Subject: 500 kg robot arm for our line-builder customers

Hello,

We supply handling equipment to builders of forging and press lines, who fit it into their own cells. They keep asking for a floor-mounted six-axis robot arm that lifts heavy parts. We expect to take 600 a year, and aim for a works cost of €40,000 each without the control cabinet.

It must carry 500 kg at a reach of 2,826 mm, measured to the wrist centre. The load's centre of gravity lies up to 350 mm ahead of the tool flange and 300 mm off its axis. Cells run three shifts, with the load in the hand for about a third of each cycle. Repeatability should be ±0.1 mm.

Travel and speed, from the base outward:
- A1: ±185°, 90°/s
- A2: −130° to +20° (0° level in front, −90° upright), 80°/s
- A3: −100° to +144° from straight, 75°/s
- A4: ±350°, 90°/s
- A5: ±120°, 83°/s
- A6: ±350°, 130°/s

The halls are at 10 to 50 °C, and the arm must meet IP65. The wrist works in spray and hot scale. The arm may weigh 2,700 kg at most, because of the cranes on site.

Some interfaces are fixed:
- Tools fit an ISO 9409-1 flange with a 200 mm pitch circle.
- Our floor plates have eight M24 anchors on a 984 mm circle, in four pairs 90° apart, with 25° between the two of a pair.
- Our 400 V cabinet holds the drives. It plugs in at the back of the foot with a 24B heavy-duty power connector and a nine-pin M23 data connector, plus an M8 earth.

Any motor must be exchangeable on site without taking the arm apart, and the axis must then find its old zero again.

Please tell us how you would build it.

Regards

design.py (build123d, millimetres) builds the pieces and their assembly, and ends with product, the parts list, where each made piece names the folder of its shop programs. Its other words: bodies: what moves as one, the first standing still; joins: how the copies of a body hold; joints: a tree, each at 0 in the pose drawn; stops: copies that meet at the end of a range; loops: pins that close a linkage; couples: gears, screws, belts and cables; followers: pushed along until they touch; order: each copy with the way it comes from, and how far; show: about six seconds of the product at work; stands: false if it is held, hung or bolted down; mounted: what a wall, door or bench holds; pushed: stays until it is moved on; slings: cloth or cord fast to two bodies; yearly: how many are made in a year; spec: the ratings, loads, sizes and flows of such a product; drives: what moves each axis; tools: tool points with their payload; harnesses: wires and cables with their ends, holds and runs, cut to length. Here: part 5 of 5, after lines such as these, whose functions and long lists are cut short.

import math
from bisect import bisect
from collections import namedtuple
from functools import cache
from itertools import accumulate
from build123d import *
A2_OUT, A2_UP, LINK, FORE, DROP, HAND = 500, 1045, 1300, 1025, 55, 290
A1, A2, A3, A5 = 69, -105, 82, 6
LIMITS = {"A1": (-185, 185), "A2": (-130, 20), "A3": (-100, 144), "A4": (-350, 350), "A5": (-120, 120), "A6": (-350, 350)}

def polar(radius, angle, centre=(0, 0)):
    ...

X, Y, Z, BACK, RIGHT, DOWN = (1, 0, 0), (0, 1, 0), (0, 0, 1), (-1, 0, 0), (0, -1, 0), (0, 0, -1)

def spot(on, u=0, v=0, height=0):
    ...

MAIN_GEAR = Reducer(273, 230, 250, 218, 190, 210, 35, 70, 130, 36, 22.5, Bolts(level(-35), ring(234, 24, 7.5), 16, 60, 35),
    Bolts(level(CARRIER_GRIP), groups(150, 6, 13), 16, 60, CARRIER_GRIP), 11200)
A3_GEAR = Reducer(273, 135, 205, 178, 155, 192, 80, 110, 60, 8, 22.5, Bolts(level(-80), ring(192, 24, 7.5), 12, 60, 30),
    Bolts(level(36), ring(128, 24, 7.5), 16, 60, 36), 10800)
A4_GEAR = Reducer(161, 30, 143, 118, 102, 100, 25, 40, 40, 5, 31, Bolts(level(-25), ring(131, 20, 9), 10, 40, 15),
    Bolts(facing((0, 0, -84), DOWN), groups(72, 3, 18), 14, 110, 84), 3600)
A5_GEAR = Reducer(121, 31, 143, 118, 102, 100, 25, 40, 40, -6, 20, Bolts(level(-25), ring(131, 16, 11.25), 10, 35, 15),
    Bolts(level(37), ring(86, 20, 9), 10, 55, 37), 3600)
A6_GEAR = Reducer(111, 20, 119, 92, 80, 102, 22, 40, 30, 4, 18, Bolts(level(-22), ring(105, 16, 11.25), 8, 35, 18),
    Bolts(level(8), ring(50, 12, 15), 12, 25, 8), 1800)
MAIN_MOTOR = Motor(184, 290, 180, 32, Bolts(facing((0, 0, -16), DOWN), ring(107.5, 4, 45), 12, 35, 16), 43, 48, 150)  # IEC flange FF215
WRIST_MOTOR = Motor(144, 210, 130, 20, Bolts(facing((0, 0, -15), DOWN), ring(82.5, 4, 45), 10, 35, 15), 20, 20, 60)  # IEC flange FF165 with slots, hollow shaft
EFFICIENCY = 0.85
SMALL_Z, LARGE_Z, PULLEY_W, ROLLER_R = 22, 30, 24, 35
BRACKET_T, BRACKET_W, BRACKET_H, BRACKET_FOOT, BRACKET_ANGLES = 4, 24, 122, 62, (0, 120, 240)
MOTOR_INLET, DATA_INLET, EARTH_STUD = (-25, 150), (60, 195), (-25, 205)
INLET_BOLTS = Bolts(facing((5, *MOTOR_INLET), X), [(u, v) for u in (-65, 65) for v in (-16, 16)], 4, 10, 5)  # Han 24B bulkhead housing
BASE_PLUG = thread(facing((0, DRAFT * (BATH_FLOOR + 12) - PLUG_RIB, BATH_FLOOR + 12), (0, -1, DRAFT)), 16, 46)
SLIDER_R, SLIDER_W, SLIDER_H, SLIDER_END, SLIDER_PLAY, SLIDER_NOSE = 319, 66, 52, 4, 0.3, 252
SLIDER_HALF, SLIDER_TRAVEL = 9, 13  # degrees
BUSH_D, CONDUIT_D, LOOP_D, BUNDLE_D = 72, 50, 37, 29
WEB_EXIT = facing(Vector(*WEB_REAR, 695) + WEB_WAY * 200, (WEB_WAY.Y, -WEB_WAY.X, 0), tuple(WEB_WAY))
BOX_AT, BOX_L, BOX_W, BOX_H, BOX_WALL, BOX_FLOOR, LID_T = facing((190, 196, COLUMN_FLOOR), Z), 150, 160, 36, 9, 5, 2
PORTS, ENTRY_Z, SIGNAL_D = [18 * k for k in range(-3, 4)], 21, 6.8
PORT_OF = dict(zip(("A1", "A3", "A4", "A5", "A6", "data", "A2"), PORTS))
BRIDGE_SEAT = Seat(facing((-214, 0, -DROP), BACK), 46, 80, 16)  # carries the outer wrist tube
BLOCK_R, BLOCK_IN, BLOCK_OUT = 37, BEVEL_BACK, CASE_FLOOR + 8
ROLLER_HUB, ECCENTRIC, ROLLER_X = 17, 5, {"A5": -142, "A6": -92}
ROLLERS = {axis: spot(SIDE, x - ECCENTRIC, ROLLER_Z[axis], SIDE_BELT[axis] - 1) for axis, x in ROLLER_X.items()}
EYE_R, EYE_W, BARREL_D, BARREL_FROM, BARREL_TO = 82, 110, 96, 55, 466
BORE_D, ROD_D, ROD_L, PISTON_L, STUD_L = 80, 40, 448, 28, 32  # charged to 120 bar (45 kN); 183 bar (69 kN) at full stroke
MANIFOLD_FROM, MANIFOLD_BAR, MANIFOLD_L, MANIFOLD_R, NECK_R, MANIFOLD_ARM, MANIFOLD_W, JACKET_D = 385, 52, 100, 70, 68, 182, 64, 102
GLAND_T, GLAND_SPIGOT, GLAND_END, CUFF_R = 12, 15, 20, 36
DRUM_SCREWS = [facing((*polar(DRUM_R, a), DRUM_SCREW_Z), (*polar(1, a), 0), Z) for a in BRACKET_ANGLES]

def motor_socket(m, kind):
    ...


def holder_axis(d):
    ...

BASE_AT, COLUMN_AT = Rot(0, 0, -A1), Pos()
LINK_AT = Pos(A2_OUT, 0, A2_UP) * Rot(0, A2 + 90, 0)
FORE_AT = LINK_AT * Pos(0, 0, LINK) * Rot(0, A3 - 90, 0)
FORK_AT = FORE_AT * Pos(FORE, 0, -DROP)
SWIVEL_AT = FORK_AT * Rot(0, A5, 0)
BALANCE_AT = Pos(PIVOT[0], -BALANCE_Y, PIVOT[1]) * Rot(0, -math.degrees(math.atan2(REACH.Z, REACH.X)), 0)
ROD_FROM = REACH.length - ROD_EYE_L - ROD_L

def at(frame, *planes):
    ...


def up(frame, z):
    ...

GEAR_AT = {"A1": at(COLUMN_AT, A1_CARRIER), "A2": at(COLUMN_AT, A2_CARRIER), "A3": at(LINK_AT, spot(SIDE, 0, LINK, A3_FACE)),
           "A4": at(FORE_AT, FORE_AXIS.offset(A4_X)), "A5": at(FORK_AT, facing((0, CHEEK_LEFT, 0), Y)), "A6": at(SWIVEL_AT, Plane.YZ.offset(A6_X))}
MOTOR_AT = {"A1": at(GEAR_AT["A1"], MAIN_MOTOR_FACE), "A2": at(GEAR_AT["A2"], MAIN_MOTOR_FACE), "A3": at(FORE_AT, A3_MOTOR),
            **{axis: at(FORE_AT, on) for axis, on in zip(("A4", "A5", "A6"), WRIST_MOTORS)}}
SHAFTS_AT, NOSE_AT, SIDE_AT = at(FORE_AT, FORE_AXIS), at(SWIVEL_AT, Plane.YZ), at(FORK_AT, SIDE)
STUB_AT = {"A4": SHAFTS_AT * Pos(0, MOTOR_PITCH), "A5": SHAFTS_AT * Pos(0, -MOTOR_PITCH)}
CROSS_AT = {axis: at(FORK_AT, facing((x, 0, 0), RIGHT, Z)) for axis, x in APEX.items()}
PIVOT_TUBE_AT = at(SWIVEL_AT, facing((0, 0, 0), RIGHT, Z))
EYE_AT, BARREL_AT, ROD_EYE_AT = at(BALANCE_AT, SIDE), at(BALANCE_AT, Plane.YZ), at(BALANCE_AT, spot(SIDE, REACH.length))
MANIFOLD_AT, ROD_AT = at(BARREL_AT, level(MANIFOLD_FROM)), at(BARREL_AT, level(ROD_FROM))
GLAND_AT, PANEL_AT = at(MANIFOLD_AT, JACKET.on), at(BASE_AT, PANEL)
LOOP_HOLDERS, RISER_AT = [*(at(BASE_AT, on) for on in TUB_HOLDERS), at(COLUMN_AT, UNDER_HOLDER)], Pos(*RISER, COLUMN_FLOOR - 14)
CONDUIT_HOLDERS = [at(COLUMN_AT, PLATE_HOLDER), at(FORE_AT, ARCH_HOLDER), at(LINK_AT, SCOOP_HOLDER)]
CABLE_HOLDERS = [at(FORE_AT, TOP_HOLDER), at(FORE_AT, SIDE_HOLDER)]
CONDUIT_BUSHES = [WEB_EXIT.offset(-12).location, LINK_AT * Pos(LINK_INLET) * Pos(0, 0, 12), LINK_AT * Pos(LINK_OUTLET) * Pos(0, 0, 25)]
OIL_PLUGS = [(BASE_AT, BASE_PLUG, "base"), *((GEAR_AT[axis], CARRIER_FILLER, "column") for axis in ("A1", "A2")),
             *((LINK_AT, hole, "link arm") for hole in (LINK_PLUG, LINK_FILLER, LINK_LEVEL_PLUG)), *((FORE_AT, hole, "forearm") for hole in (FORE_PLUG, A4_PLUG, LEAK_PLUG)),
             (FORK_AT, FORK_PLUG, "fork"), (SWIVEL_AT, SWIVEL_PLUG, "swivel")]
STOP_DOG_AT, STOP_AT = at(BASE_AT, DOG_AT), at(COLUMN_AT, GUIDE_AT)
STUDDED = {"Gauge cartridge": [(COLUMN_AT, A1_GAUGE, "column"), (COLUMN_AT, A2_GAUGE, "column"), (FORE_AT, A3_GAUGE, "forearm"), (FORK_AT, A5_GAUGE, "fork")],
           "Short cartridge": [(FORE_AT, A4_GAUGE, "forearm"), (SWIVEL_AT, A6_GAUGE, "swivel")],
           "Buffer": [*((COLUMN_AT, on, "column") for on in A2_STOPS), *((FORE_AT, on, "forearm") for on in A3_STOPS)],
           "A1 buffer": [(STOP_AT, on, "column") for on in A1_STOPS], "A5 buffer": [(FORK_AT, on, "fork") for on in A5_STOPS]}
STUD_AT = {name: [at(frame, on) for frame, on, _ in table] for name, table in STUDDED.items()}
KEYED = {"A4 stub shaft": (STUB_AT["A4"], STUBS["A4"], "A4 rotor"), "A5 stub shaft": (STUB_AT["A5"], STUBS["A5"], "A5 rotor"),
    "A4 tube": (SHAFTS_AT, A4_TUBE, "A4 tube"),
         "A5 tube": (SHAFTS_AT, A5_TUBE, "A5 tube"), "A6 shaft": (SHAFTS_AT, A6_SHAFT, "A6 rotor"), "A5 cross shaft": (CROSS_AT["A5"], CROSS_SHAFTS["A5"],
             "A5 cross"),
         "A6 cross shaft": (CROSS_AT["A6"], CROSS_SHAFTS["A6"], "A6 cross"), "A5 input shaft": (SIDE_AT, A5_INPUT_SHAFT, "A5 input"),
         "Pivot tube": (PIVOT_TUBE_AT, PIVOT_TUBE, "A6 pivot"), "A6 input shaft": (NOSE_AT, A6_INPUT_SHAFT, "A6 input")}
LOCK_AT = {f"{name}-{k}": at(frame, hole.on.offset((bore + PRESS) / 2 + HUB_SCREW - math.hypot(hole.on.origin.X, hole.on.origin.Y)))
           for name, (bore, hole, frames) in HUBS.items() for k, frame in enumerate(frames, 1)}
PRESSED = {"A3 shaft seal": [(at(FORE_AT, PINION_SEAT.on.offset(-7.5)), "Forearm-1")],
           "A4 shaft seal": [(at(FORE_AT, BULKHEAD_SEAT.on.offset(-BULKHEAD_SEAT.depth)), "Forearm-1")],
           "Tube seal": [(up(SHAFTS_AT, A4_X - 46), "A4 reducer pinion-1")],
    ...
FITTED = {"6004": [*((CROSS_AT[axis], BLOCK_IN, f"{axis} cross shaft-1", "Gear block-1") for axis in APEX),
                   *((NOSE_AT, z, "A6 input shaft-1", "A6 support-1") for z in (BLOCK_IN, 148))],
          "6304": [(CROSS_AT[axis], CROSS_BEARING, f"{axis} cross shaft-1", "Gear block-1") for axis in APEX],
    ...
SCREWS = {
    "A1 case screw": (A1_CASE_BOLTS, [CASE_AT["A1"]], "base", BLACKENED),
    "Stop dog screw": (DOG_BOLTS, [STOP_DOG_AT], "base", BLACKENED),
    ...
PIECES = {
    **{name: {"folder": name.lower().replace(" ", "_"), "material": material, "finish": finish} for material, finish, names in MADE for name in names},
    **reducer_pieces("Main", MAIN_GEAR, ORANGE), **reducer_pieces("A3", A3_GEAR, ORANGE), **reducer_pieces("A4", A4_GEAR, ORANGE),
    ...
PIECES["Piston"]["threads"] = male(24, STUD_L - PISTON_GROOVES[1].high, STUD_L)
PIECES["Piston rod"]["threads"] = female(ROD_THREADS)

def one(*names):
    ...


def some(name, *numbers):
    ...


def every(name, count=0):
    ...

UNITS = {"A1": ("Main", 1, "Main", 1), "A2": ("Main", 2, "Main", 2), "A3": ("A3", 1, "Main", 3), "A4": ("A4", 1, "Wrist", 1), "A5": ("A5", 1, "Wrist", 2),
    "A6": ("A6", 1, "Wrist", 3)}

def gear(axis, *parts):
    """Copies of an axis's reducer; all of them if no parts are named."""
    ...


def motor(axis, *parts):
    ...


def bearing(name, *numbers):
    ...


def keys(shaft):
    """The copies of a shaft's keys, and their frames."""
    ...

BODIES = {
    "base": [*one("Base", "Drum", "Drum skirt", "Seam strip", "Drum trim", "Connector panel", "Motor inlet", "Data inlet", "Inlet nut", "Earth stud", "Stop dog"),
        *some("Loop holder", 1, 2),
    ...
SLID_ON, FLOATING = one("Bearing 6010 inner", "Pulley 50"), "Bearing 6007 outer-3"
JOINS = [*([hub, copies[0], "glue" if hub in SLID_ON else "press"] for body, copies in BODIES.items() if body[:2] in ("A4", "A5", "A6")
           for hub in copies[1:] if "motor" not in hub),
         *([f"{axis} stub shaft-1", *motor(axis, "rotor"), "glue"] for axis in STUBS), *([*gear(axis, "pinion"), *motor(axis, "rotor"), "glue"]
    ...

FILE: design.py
BODIES["A5 tube"] += one("Support ring")
BODIES["A6 rotor"] += [*some("Thrust bearing", 1, 2), "Shaft collar-1"]
BODIES["A5 input"] += [*some("Thrust bearing", 3, 4), "Shaft collar-2", *gear("A5", "pinion")]
BODY_OF = {copy: body for body, copies in BODIES.items() for copy in copies}
LOCK_OF = dict(zip(LOCK_AT, every("Hub set screw", len(LOCK_AT))))
for hub, copy in LOCK_OF.items():
    BODIES[BODY_OF[hub]].append(copy)
for name, (_, _, body, _) in SCREWS.items():
    BODIES[body] += every(name)
for name, table in (("Oil plug", OIL_PLUGS), *STUDDED.items()):
    for number, (*_, body) in enumerate(table, 1):
        BODIES[body] += some(name, number)
# Keys are tight in their seats (P9), but drawn at nominal size
for name, (_, _, body) in KEYED.items():
    BODIES[body] += [copy for copy, _ in keys(name)]
    JOINS += [[copy, f"{name}-1", "press"] for copy, _ in keys(name)]
for name, table in PRESSED.items():
    for number, (_, seat) in enumerate(table, 1):
        BODIES[BODY_OF[seat]] += some(name, number)
        JOINS.append([f"{name}-{number}", seat, "press"])
for name, table in FITTED.items():
    for number, (_, _, *seats) in enumerate(table, 1):
        for copy, seat in zip(bearing(name, number), seats):
            BODIES[BODY_OF[seat]].append(copy)
            if copy != FLOATING:
                JOINS.append([copy, seat, "glue" if "outer" in copy or copy in SLID_ON else "press"])


# ---------------------------------------------------------------- joints and drives
def point(frame, *p):
    return list((frame * Pos(*p)).position)


def way(frame, axis=Z):
    return list((frame * Pos(axis)).position - frame.position)


def hinge(name, on, frame, axis=Z, moves=None):
    joint = {"name": name, "type": "hinge", "on": on, "moves": moves or name, "at": point(frame), "axis": way(frame, axis)}
    return joint | ({"range": [limit - POSE.get(name, 0) for limit in LIMITS[name]]} if name in LIMITS else {})


def reduced(follows, axis, g, part="carrier"):
    return {"follows": follows, "drive": axis, "ratio": g.ratio, "between": gear(axis, "pinion", part), "unit": True}


def belted(follows, drive, pulleys, band):
    return {"follows": follows, "drive": drive, "between": pulleys, "belt": band}


def bevelled(follows, drive, gears, ratio):
    return {"follows": follows, "drive": drive, "between": gears, "ratio": ratio}


def drive(axis, m, g, speed, belts=0, **more):
    """Torques at the joint: the motor's through the gearing, and no more than the reducer is rated for."""
    gain = g.ratio * BELT_RATIO ** belts * EFFICIENCY
    return {"joint": axis, "by": motor(axis, "stator", "rotor"), "rated": min(m.stall * gain // 100 * 100, g.rated),
            "peak": min(m.peak * gain // 100 * 100, 3 * g.rated), "speed": speed, "brake": True, **more}


POSE, BELT_RATIO = {"A1": A1, "A2": A2, "A3": A3, "A5": A5}, LARGE_Z / SMALL_Z
STROKE = [BARREL_FROM + PISTON_L - ROD_FROM, MANIFOLD_FROM + MANIFOLD_L - GLAND_SPIGOT - ROD_FROM]
JOINTS = [
    hinge("A1", "base", GEAR_AT["A1"], Z, "column"), hinge("A2", "column", GEAR_AT["A2"], Z, "link arm"),
    hinge("A3", "link arm", GEAR_AT["A3"], DOWN, "forearm"),
    hinge("A4", "forearm", GEAR_AT["A4"], Z, "fork"), hinge("A5", "fork", FORK_AT, Y, "swivel"), hinge("A6", "swivel", GEAR_AT["A6"], Z, "flange"),
    hinge("cylinder", "column", BALANCE_AT, Y),
    {"name": "rod", "type": "slide", "on": "cylinder", "moves": "rod", "at": point(ROD_AT), "axis": way(ROD_AT), "range": STROKE},
    {"name": "stop slider", "type": "hinge", "on": "column", "moves": "stop slider", "at": point(STOP_AT, 0, 0, -SLIDER_H / 2), "axis": list(Z),
     "range": [-SLIDER_TRAVEL, SLIDER_TRAVEL]},
    hinge("A1 rotor", "column", MOTOR_AT["A1"]), hinge("A2 rotor", "column", MOTOR_AT["A2"]), hinge("A3 rotor", "forearm", MOTOR_AT["A3"]),
    hinge("A4 tube", "forearm", up(SHAFTS_AT, BRIDGE_SEAT.on.origin.X)), hinge("A4 rotor", "forearm", MOTOR_AT["A4"]),
    hinge("A5 input", "fork", SIDE_AT), hinge("A5 cross", "fork", up(CROSS_AT["A5"], BLOCK_IN)), hinge("A5 tube", "fork", GEAR_AT["A4"]),
    hinge("A5 rotor", "forearm", MOTOR_AT["A5"]),
    hinge("A6 input", "swivel", up(NOSE_AT, BLOCK_IN)), hinge("A6 pivot", "swivel", up(PIVOT_TUBE_AT, BLOCK_IN)),
    hinge("A6 cross", "fork", up(CROSS_AT["A6"], BLOCK_IN)), hinge("A6 rotor", "fork", GEAR_AT["A4"]),
    *(hinge(f"{axis} roller", "fork", at(FORK_AT, spot(on, ECCENTRIC))) for axis, on in ROLLERS.items()),
]
COUPLES = [
    reduced("A1 rotor", "A1", MAIN_GEAR), reduced("A2 rotor", "A2", MAIN_GEAR, "case"), reduced("A3 rotor", "A3", A3_GEAR),
    reduced("A4 tube", "A4", A4_GEAR), belted("A4 rotor", "A4 tube", ["Flanged pulley-1", "Pulley 50-1"], "Motor belt-1"),
    reduced("A5 input", "A5", A5_GEAR, "case"), belted("A5 cross", "A5 input", ["Flanged pulley-3", "Pulley 20-1"], "A5 belt-1"),
    bevelled("A5 tube", "A5 cross", ["Bevel gear 35-1", "Bevel gear 20-2"], 1), belted("A5 rotor", "A5 tube", ["Flanged pulley-2", "Pulley 35-1"],
        "Motor belt-2"),
    reduced("A6 input", "A6", A6_GEAR), bevelled("A6 pivot", "A6 input", ["Bevel gear 35-2", "Bevel gear 20-4"], -1),
    belted("A6 cross", "A6 pivot", ["Flanged pulley-4", "Pulley 35-2"], "A6 belt-1"), bevelled("A6 rotor", "A6 cross", ["Bevel gear 20-1", "Bevel gear 20-3"],
        1),
    belted("A5 roller", "A5 input", ["Guide roller-1", "Pulley 20-1"], "A5 belt-1") | {"crossed": True},
    belted("A6 roller", "A6 cross", ["Guide roller-2", "Flanged pulley-4"], "A6 belt-1") | {"crossed": True},
]
# With 500 kg at 350 ahead of the flange, weight asks 10 kNm of A3 and 24.6 of A2. The counterbalance gives up to 14, and leaves the A2 drive
# 10.5 at most with the load in front, and 11.3 with it overhead behind. After losses, A2 is rated 11.1 and A3 10.8, and each gives three times that to speed up.
# The A6 motor turns with A5 as well as with A4
DRIVES = [drive("A1", MAIN_MOTOR, MAIN_GEAR, 90), drive("A2", MAIN_MOTOR, MAIN_GEAR, 80), drive("A3", MAIN_MOTOR, A3_GEAR, 75), drive("A4", WRIST_MOTOR, A4_GEAR, 90, 1),
          drive("A5", WRIST_MOTOR, A5_GEAR, 83, 2, **{"with": "A4"}), drive("A6", WRIST_MOTOR, A6_GEAR, 130, 1, **{"with": "A4"})]


# ---------------------------------------------------------------- order of assembly
def put(copies, frame=None, axis=Z, travel=300):
    step = {"put": [copies] if isinstance(copies, str) else copies}
    return step if frame is None else step | {"from": way(frame, axis), "travel": travel}


def led(copies, *moves):
    return put(copies) | {"path": [list(move) for move in moves]}


def screwed(name, travel=120):
    bolts, frames, *_ = SCREWS[name]
    return put(every(name), at(frames[0], bolts.on), Z, travel)


def laid(copies, how="opened"):
    return put(copies) | {"in_place": how}


def group(name, *steps):
    return {"group": name, "steps": list(steps)}


def keyed(shaft, end):
    count = len(KEYED[shaft][1].sides)
    return [put(copy, frame, Z, 20) for copy, frame in keys(shaft)[end * count:(end + 1) * count]]


def studded(name, *numbers):
    return [put(f"{name}-{k}", STUD_AT[name][k - 1], Z, 45) for k in numbers]


def locked(hub):
    return put(LOCK_OF[hub], LOCK_AT[hub], Z, 40)


def hubbed(hub, frame, axis=Z):
    return put(hub, frame, axis), locked(hub)


def cross_shaft(axis, number, bevel):
    frame, shaft = CROSS_AT[axis], f"{axis} cross shaft"
    return [put(bearing("6004", number), frame, DOWN), put(f"{shaft}-1", frame), put(bearing("6304", number), frame), put(f"Cross shaft seal-{bevel - 1}", frame),
            *keyed(shaft, 0), *keyed(shaft, 1), *hubbed(f"Bevel gear 20-{bevel}", frame, DOWN), *hubbed(f"Flanged pulley-{bevel + 1}", frame)]


def belt_motor(axis, pulley):
    frame, shaft = STUB_AT[axis], f"{axis} stub shaft"
    return group(f"{axis} motor", put(f"{shaft}-1"), *keyed(shaft, 0), *keyed(shaft, 1), *hubbed(f"Flanged pulley-{pulley}", frame),
        put(motor(axis), frame, DOWN))


INTO_BOX = (0, 0, 300), (-200, -150, 0), (0, 0, 500)
ORDER = [
    # base and column
    put("Base-1"), put(every("Anchor bolt", 8), BASE_AT), put("Oil plug-1", at(BASE_AT, BASE_PLUG.on)), put(gear("A1"), BASE_AT),
    screwed("A1 case screw"), put("Stop dog-1", BASE_AT), put("Notch pin-1", BASE_AT), screwed("Stop dog screw"),
    put([*every("Drum bracket", 3), "Connector panel-1"], BASE_AT, Z, 600), screwed("Bracket screw", 600), screwed("Panel screw", 600),
    put(some("Loop holder", 1, 2), BASE_AT, Z, 600), screwed("Loop holder screw", 600),
    put("Drum skirt-1", BASE_AT, Z, 650), put("Drum-1", BASE_AT, Z, 650), put("Seam strip-1", BASE_AT, Z, 500), *(put(f"Drum screw-{k}", at(BASE_AT, on)) for k,
        on in enumerate(DRUM_SCREWS, 1)), put("Drum trim-1", BASE_AT),
    put(one("Motor inlet", "Data inlet", "Earth stud"), PANEL_AT, X), screwed("Inlet screw"), led("Inlet nut-1", way(PANEL_AT, (-30, 0, 0)), (0, 0, 400)),
    group("A1 stop", put("Stop guide-1"), *studded("A1 buffer", 1, 2), put("Stop slider-1", STOP_AT)),
    group("column", put("Column-1"), put("Loop holder-3", COLUMN_AT, DOWN), screwed("Under holder screw"), put("@A1 stop", STOP_AT, DOWN), screwed("Stop guide screw")),
    put("@column", COLUMN_AT),
    screwed("A1 carrier screw", 750),
    *(led(copies, *INTO_BOX) for copies in ("Converter box-1", every("Box screw"), every("Board post", 4), "Converter board-1", every("Board screw"),
        "Entry strip-1")),
    put(motor("A1"), COLUMN_AT, Z, 800), screwed("A1 motor screw", 750), led("Riser bush-1", (0, 0, 40), (-130, -170, 0), (0, 0, 700)),
    put("Conduit bush-1", WEB_EXIT.location),
    put("Cable guard-1", WEB_EXIT.location), screwed("Guard screw"), *studded("Buffer", 1, 2), put("Conduit holder-1", COLUMN_AT, RIGHT, 450),
    screwed("Plate holder screw"), put(every("Conduit clip", 2), COLUMN_AT, X, 60),
    # link arm
    group("link arm", put("Link arm-1"), put(gear("A2"), LINK_AT, Y), screwed("A2 case screw"), put("Link arm cap-1", LINK_AT, Y),
          put("Conduit bush-2", LINK_AT, DOWN, 400), put("Conduit holder-3", LINK_AT, RIGHT), screwed("Scoop holder screw"), put(some("Notch pin", 2, 3), LINK_AT, Y),
          led("Conduit bush-3", way(LINK_AT, (0, 0, 150)), (0, -250, 0))),
    put("@link arm", COLUMN_AT, RIGHT, 500), led(every("A2 carrier screw"), (0, 80, 0), (-25, 0, 0), (0, 450, 0)), put(motor("A2"), COLUMN_AT, Y, 550),
    screwed("A2 motor screw", 500),
    # wrist; its endless belts are hung on their flanged pulleys and slide sideways on to the flangeless ones
    group("A6 bearing", put("A6 support-1"), put(bearing("6004", 3), NOSE_AT, DOWN), put("A6 input shaft-1", NOSE_AT), put(bearing("6004", 4), NOSE_AT),
          *keyed("A6 input shaft", 0), *keyed("A6 input shaft", 1), *hubbed("Bevel gear 20-4", NOSE_AT, DOWN)),
    group("swivel", put("Swivel housing-1"), put("@A6 bearing", NOSE_AT), put(gear("A6"), NOSE_AT), screwed("A6 case screw"), put("Tool flange-1", NOSE_AT),
        screwed("A6 carrier screw"),
          put(gear("A5"), SWIVEL_AT, Y), screwed("A5 case screw"), put("Notch pin-5", SWIVEL_AT, Y), put(bearing("6016", 1), SIDE_AT), put("Trunnion seal-1", SIDE_AT)),
    group("trunnion", put("Trunnion-1"), put(bearing("6007", 1), SIDE_AT, DOWN), put("Pivot tube-1", SIDE_AT), put(bearing("6007", 2), SIDE_AT),
          put("Pivot seal-1", SIDE_AT), put("Inner seal-2", SIDE_AT, DOWN), put("Needle bearing-4", SIDE_AT, DOWN), put("Needle bearing-5", SIDE_AT),
          *keyed("Pivot tube", 0), *keyed("Pivot tube", 1), *hubbed("Bevel gear 35-2", SIDE_AT, DOWN), *hubbed("Pulley 35-2", SIDE_AT),
          put("A5 input shaft-1", SIDE_AT), put("Thrust bearing-4", SIDE_AT), *keyed("A5 input shaft", 1), *hubbed("Pulley 20-1", SIDE_AT),
          put("Thrust bearing-3", SIDE_AT, DOWN), *hubbed("Shaft collar-2", SIDE_AT, DOWN), *keyed("A5 input shaft", 0)),
    group("gear block", put("Gear block-1"), *cross_shaft("A6", 2, 3), *cross_shaft("A5", 1, 2)),
    group("inner shafts", put("A5 tube-1"), put("Needle bearing-1", SHAFTS_AT, DOWN), put("Inner seal-1", SHAFTS_AT), put("Needle bearing-2", SHAFTS_AT),
          put(bearing("6307", 1), SHAFTS_AT), put("Support ring-1", SHAFTS_AT), *keyed("A5 tube", 1), *hubbed("Bevel gear 35-1", SHAFTS_AT),
          put("A6 shaft-1", SHAFTS_AT, Z, 1200), put("Thrust bearing-1", SHAFTS_AT), *keyed("A6 shaft", 1), *hubbed("Bevel gear 20-1", SHAFTS_AT),
          *hubbed("Shaft collar-1", SHAFTS_AT), put("Thrust bearing-2", SHAFTS_AT)),
    group("outer tube", put("A4 tube-1"), *keyed("A4 tube", 1)),
    group("A4 reducer", put(gear("A4")), put("@outer tube", SHAFTS_AT, DOWN), put("Tube seal-1", SHAFTS_AT), put(bearing("NKI35", 1), SHAFTS_AT)),
    group("wrist", put("Wrist fork-1"), put(["Needle bearing-3", *every("A4 dowel", 3)], SHAFTS_AT, DOWN), put("Notch pin-4", FORK_AT, DOWN), *studded("A5 buffer", 1, 2),
          put("@inner shafts", SHAFTS_AT, DOWN), put("@A4 reducer", SHAFTS_AT, DOWN, 1100), screwed("A4 carrier screw", 1100),
          *keyed("A5 tube", 0), *keyed("A6 shaft", 0),
          put("@swivel", FORK_AT, X, 400), put("Round cover-1", FORK_AT, Y), screwed("A5 carrier screw"),
          put("@trunnion", SIDE_AT, Z, 350), screwed("Trunnion screw"), put("@gear block", SIDE_AT), screwed("Gear block screw"),
          laid("A6 belt-1", "wound"), put(["Roller stud-2", "Guide roller-2"], SIDE_AT), laid("A5 belt-1", "wound"), put(one("Roller stud", "Guide roller"), SIDE_AT),
          screwed("Roller screw"), put("Oval cover-1", SIDE_AT), screwed("Cover screw")),
    # forearm
    group("forearm", put("Forearm-1"), put(bearing("6009", 1), FORE_AT, RIGHT), put("A3 shaft seal-1", FORE_AT, RIGHT), put(gear("A3"), FORE_AT, RIGHT, 350),
        screwed("A3 case screw"),
          put("A4 shaft seal-1", SHAFTS_AT), *studded("Buffer", 3, 4), put(["Conduit holder-2", "Cable holder-1"], FORE_AT),
          screwed("Arch holder screw"), put(some("Cable holder screw", 1, 2), FORE_AT),
          put(["Cable holder-2", "Forearm cap-1"], FORE_AT, Y), put(some("Cable holder screw", 3, 4), FORE_AT, Y)),
    put("@forearm", FORE_AT, Y, 800), screwed("A3 carrier screw", 300), put(motor("A3"), FORE_AT, Y, 450), screwed("A3 motor screw", 400),
    put("@wrist", SHAFTS_AT, Z, 1100),
    *(led(copy, way(SHAFTS_AT, (0, 0, A4_GEAR.case_bolts.length + 1)), way(SHAFTS_AT, (*s, 0))) for copy, s in zip(every("A4 case screw"), A4_GEAR.case_bolts.spots)),
    put(bearing("6010", 1), SHAFTS_AT, DOWN), led(keys("A4 tube")[0][0], way(SHAFTS_AT, (8, 0, 0)), way(SHAFTS_AT, (0, 0, -300))),
    put("Pulley 50-1", SHAFTS_AT, DOWN), put("Pulley 35-1", SHAFTS_AT, DOWN), *(put(LOCK_OF[hub], LOCK_AT[hub], Z, 100) for hub in one("Pulley 50", "Pulley 35")),
    # each endless motor belt goes in through the middle motor's opening, and slides sideways on to its tube's flangeless pulley
    belt_motor("A4", 1), put("@A4 motor", SHAFTS_AT, DOWN), laid("Motor belt-1", "threaded"), belt_motor("A5", 2), put("@A5 motor", SHAFTS_AT, DOWN),
    laid("Motor belt-2", "threaded"), put(bearing("6007", 3), SHAFTS_AT, DOWN), put("Bearing disc-1", SHAFTS_AT, DOWN),
    put(motor("A6"), SHAFTS_AT, DOWN), screwed("Wrist motor screw", 300), put("Belt cap-1", FORE_AT, RIGHT, 40),
    # counterbalance
    group("gland", put("Gland-1"), laid("Rod seal-1"), laid("Rod wiper-1"), laid("Back-up ring-1"), laid("Gland O-ring-1")),
    group("piston", put("Piston rod-1"), put("@gland", ROD_AT, DOWN, 500), put("Piston-1", ROD_AT, DOWN), laid("Piston seal-1"), laid(every("Guide ring", 2))),
    group("counterbalance", put("Cylinder eye-1"), put("Barrel-1", ROD_AT), put("Manifold-1", ROD_AT), put("@piston", ROD_AT, Z, 500), screwed("Gland screw"),
          put("Gland clip-1", ROD_AT), put("Rod bellows-1", ROD_AT), put("Rod clip-1", ROD_AT), put("Breather-1", BALANCE_AT, DOWN),
          put("Rod stud-1", ROD_AT), put("Rod eye-1", ROD_AT), put("Rod set screw-1", EYE_AT),
          put(bearing("SL04 5010", 1, 2), EYE_AT), put(["Pivot spacer-1", "Heel spacer-2"], EYE_AT, DOWN), put("Heel spacer-1", EYE_AT),
          led(every("Accumulator", 2), way(ROD_AT, (0, 0, -25)), (0, -300, 0)), put(one("Pressure gauge", "Fill valve", "Bleed valve"), EYE_AT),
          put("Gallery plug-1", BALANCE_AT), put("Gallery plug-2", BALANCE_AT, DOWN)),
    led("@counterbalance", way(ROD_AT, (0, 0, -170)), (0, -300, 0)), put(one("Pivot pin", "Heel pin"), EYE_AT), put(one("Eye cover", "Heel cap"), EYE_AT),
    screwed("Heel cap screw"), screwed("Heel pin screw"),
    *(led(copy, (0, 200, 0), (150, 0, 0), (0, 0, 400)) for copy in one("End washer", "Pivot pin screw")),
    # oil, zeroing, and the converter's lid once the harness is in
    *(put(f"Oil plug-{k}", at(frame, hole.on), Z, 800 if frame is GEAR_AT["A1"] else 40) for k, (frame, hole, _) in enumerate(OIL_PLUGS[1:], 2)),
    put("Gauge arm-1", FORE_AT, DOWN), screwed("A4 gauge screw"), put("Gauge arm-2", SWIVEL_AT, RIGHT), screwed("A6 gauge screw"),
    *studded("Short cartridge", 1, 2), *studded("Gauge cartridge", 1, 2, 3, 4),
    led("Converter lid-1", *INTO_BOX), led(every("Lid screw"), *INTO_BOX),
]


# ---------------------------------------------------------------- wiring
# The cabinet is left out. It holds the six drives (600 V link from 3 x 400 V), the brake outputs and the two-channel stop circuit, which cuts the drives and drops the brakes.
# Motor inlet: A1 to A3 motors 18 A (28 at stall, 90 peak) on 4 mm2, A4 to A6 motors 9 A (12 at stall, 36 peak) on 1.5 mm2; the brakes close at rest.
# Each motor's 24 V brake (1.2 A) and earth run in its cable.
# Data inlet: 24 V 0.5 A and RS-422 to the converter board, which makes 12 V and 3.3 V; one screened cable from there to each motor's resolver and thermistor.
DATA_NETS = ["+24V", "TX_P", "RX_P", "GND", "TX_N", "RX_N"]
PAIR_COLOURS = [("white", "brown"), ("green", "yellow"), ("grey", "pink"), ("blue", "red")]  # DIN 47100; a pair has one pin in each row, and the first is the supply
CONDUIT = "conduit 38"


def resolver_nets(axis):
    return ["EXC_P", f"SIN{axis[1]}", f"COS{axis[1]}", f"TEMP{axis[1]}", "EXC_N", "VMID", "VMID", "GND"]


def signal_cable(start, end, nets):
    colours = [pair[row] for row in (0, 1) for pair in PAIR_COLOURS[:len(nets) // 2]]
    return {"kind": f"{len(nets)}x0.25 screened robot cable", "d": SIGNAL_D, "from": start, "to": end,
            "cores": [[net, str(pin), str(pin), colour, 0.3 if colour in PAIR_COLOURS[0] else 0.02] for pin, (net, colour) in enumerate(zip(nets, colours), 1)]}


def resolver_cable(axis):
    return signal_cable(f"{axis} port", f"{axis} signal", resolver_nets(axis))


def motor_cable(axis):
    size, d, amps = (4, 13.5, 18) if UNITS[axis][2] == "Main" else (1.5, 10, 9)
    cores = [(f"{axis}_U", "brown", amps), (f"{axis}_V", "black", amps), ("PE", "green-yellow", 0), (f"{axis}_BRAKE", "red", 1.2),
        (f"{axis}_BRAKE_0V", "blue", 1.2), (f"{axis}_W", "grey", amps)]
    return {"kind": f"6x{size} screened PTFE robot cable 600 V", "d": d, "from": "motor inlet", "to": f"{axis} power",
            "cores": [[net, str(6 * int(axis[1]) - 6 + pin), str(pin), colour, load] for pin, (net, colour, load) in enumerate(cores, 1)]}


def motor_end(axis, kind):
    wrist = UNITS[axis][2] == "Wrist"
    socket = at(MOTOR_AT[axis], motor_socket(WRIST_MOTOR if wrist else MAIN_MOTOR, kind))
    end = {"on": motor(axis, "brake")[0], "by": "M23 6" if kind == "power" else "M17 8", "at": point(socket), "out": way(socket),
        "keyed": "marked sleeve and lead length"}
    return {f"{axis} {kind}": end | ({"exit": way(MOTOR_AT[axis])} if wrist else {})}


def board_ends(*names):
    return {f"{name} port": {"board": "Converter board-1", "ref": f"J{list(PORT_OF).index(name) + 1}", "out": list(BACK),
        "keyed": "marked sleeve and its place in the entry strip"} for name in names}


def entries(*names):
    return {f"{name} entry": {"by": "Entry strip-1", "at": point(BOX_AT.location, (BOX_WALL - BOX_L) / 2, PORT_OF[name], ENTRY_Z), "along": list(X)}
        for name in names}


def in_holder(name, frames, number, d):
    return {"by": f"{name}-{number}", "at": point(frames[number - 1], 0, 0, holder_axis(d)), "along": way(frames[number - 1], Y)}


def run(start, length, end, frame=COLUMN_AT, *points, cover=None):
    via = [start, length, *(point(frame, *p) for p in points), end]
    return {"via": via, "cover": cover} if cover else via


def port_runs(*names):
    return [run(f"{name} port", 44.6, f"{name} entry") for name in names]


def resolver_lead(axis, length, *points):
    return {"name": f"{axis} resolver lead", "after": "Gauge cartridge-4", "ends": board_ends(axis) | motor_end(axis, "signal"), "holds": entries(axis),
            "runs": [*port_runs(axis), run(f"{axis} entry", length, f"{axis} signal", COLUMN_AT, *points)], "cables": [resolver_cable(axis)]}


ARM_AXES = ("A3", "A4", "A5", "A6")
DRUM_LOOP = [(*polar(310, angle), z) for angle, z in ((27, 66), (2, 66), (-27, 139), (-39, 307), (-27, 476), (2, 545), (31, 545), (60, 545), (90, 545))]
# The cable set is laid with the drum sprung off and the split holders and bushes open; the order has them fitted before it
HARNESSES = [
    {"name": "Cable set", "after": "Gauge cartridge-4",
     "ends": {"motor inlet": {"on": "Connector panel-1", "drawn": "Motor inlet-1", "by": "heavy-duty 36", "amps": 40, "fitted_in_place": True,
                              "at": point(at(PANEL_AT, INLET_BOLTS.on), 0, 0, -25), "out": way(PANEL_AT, BACK)},
              "data inlet": {"on": "Connector panel-1", "drawn": "Data inlet-1", "by": "M23 9", "fitted_in_place": True,
                  "at": point(PANEL_AT, -14, *DATA_INLET), "out": way(PANEL_AT, BACK)},
              "earth": {"on": "Earth stud-1", "by": "ring M8", "at": point(PANEL_AT, -BRACKET_T, *EARTH_STUD), "out": way(PANEL_AT, RIGHT),
                  "row": way(PANEL_AT, BACK)},
              **board_ends("data", *ARM_AXES), **{name: end for axis in UNITS for name, end in motor_end(axis, "power").items()},
              **{name: end for axis in ARM_AXES for name, end in motor_end(axis, "signal").items()}},
     "holds": {**{name: in_holder("Conduit holder", CONDUIT_HOLDERS, k, CONDUIT_D) for k, name in enumerate(("plate", "arch", "hub"), 1)},
               **{name: in_holder("Loop holder", LOOP_HOLDERS, k, LOOP_D) for k, name in enumerate(("tub", "loop foot", "loop head"), 1)},
               "riser": {"by": "Riser bush-1", "at": point(RISER_AT), "along": list(Z)},
               **{name: in_holder("Cable holder", CABLE_HOLDERS, k, BUNDLE_D) for k, name in enumerate(("top", "side"), 1)},
               **{name: {"by": f"Conduit bush-{k}", "at": point(frame), "along": way(frame)} for k,
                   (name, frame) in enumerate(zip(("web", "scoop", "dish"), CONDUIT_BUSHES), 1)},
               **entries("data", *ARM_AXES), "fan": {"at": [-10, 187, 645], "along": list(X)}},

     "runs": [run("motor inlet", 465, "tub", BASE_AT, (-325, 70, 175), (-270, 200, 110), cover="ties"), run("data inlet", 580, "tub", BASE_AT, (-330, -25, 235),
         (-310, 90, 215), (-260, 205, 115)),
              run("earth", 145, "motor inlet", PANEL_AT, (-20, -68, 200), (-50, -55, 165)),
              run("tub", 372, "loop foot", BASE_AT, (*polar(350, 80), 68), cover="sleeve"),
              run("loop foot", 1600, "loop head", BASE_AT, *DRUM_LOOP, cover="sleeve"),
              run("loop head", 385, "riser", COLUMN_AT, (*polar(340, 68), 520), (*polar(310, 85), 485), (*polar(292, 98), 530), cover="sleeve"),
              run("riser", 740, "A1 power", COLUMN_AT, (-90, 255, 740), (-225, 100, 825), (-255, -70, 834)),
              run("riser", 695, "A2 power", COLUMN_AT, (-30, 268, 760), (70, 215, 930), (200, 215, 1030)),
              run("riser", 650, "data entry", COLUMN_AT, (-68, 278, 690), (-145, 248, 735), (-200, 218, 685), (-130, 218, 636)),
              run("riser", 805, "web", COLUMN_AT, (-85, 245, 730), (-210, 100, 770), (-295, -50, 725), (-310, -170, 700), cover="ties"),
              *port_runs("data", *ARM_AXES), *(run(f"{axis} entry", 137, "fan") for axis in ARM_AXES),
              run("fan", 640, "web", COLUMN_AT, (-130, 140, 650), (-230, 0, 660), (-300, -160, 685), cover="ties"),
              run("web", 460, "plate", COLUMN_AT, (-258, -405, 683), (-170, -485, 647), cover=CONDUIT),
              run("plate", 778, "hub", COLUMN_AT, (203, -500, 630), (370, -480, 690), (462, -460, 830), (475, -450, 940), cover=CONDUIT), run("hub", 57, "scoop", cover=CONDUIT),
              run("scoop", 1090, "dish", LINK_AT, (-25, -428, 580), cover=CONDUIT),
              run("dish", 830, "arch", LINK_AT, (11, -480, 1254), (68, -510, 1360), (157, -420, 1435), (236, -280, 1475), cover=CONDUIT),
              run("arch", 375, "top", FORE_AT, (280, 35, 185), (170, 55, 200), cover="sleeve"),
              run("top", 360, "side", FORE_AT, (-85, 70, 215), (-165, 120, 165), cover="sleeve"),
              run("top", 550, "A4 power", FORE_AT, (-110, 70, 225), (-250, 130, 165)), run("top", 540, "A4 signal", FORE_AT, (-110, 60, 230), (-260, 120, 190)),
              run("side", 505, "A5 power", FORE_AT, (-190, 135, -110), (-270, 132, -220)), run("side", 460, "A5 signal", FORE_AT, (-200, 128, -90),
                  (-280, 126, -180)),
              run("side", 360, "A6 power", FORE_AT, (-225, 130, -50)), run("side", 330, "A6 signal", FORE_AT, (-225, 126, -20)),
              run("side", 475, "A3 power", FORE_AT, (-200, 160, -60), (-265, 240, -80), (-275, 310, -5)),
              run("side", 445, "A3 signal", FORE_AT, (-190, 160, -70), (-230, 245, -110), (-240, 312, -45))],
     "wires": [["PE", "earth.1", "motor inlet.3", "6 mm2 green-yellow"]],
     "cables": [*map(motor_cable, UNITS), *map(resolver_cable, ARM_AXES), signal_cable("data inlet", "data port", DATA_NETS)]},
    resolver_lead("A1", 555, (0, 148, 660), (-120, 100, 735), (-195, 20, 810), (-200, -50, 834)),
    resolver_lead("A2", 650, (40, 250, 670), (40, 245, 800), (190, 230, 990)),
]

product = {
    "name": "Six-axis heavy industrial robot, 500 kg",
    "yearly": 600,
    "pieces": PIECES, "bodies": BODIES, "joins": JOINS, "joints": JOINTS, "couples": COUPLES, "drives": DRIVES, "order": ORDER, "harnesses": HARNESSES,
    "loops": [{"between": ["rod", "link arm"], "at": point(ROD_EYE_AT), "axis": list(Y)}],
    "stops": [{"joint": "rod", "at": STROKE[0], "between": one("Piston", "Cylinder eye")},
        {"joint": "rod", "at": STROKE[1], "between": one("Piston", "Gland")},
        *({"joint": "stop slider", "at": side * SLIDER_TRAVEL, "between": ["Stop slider-1", f"A1 buffer-{k}"]} for k, side in ((1, -1), (2, 1)))],
    "followers": [{"joint": "stop slider", "between": one("Stop slider", "Stop dog"), "pushed": True}],
    "slings": [["Rod bellows-1", "cylinder", "rod"]],
    "tools": [{"on": "Tool flange-1", "at": point(SWIVEL_AT, HAND, 0, 0), "payload_kg": 500}],
    "show": [{"move": {"A1": -60, "A2": 55, "A3": 8, "A5": 44, "A6": 90}, "seconds": 1.5},
             {"move": {"A1": -60, "A2": 15, "A3": 8, "A5": 84, "A6": 90}, "seconds": 1},
             {"move": {"A1": 35, "A2": 45, "A3": -22, "A4": 90, "A5": -50, "A6": -90}, "seconds": 2},
             {"move": {"A1": 0, "A2": 0, "A3": 0, "A4": 0, "A5": 0, "A6": 0}, "seconds": 1.5}],
    "stands": False, "mounted": ["Base-1", *every("Anchor bolt", 8)],
    "spec": {"grams": 2385000, "volts": 400, "ip": 65, "mates": [["Tool flange-1", "PCD 200"]], "loads": [{"in": "Barrel-1", "bar": 200}]},
}
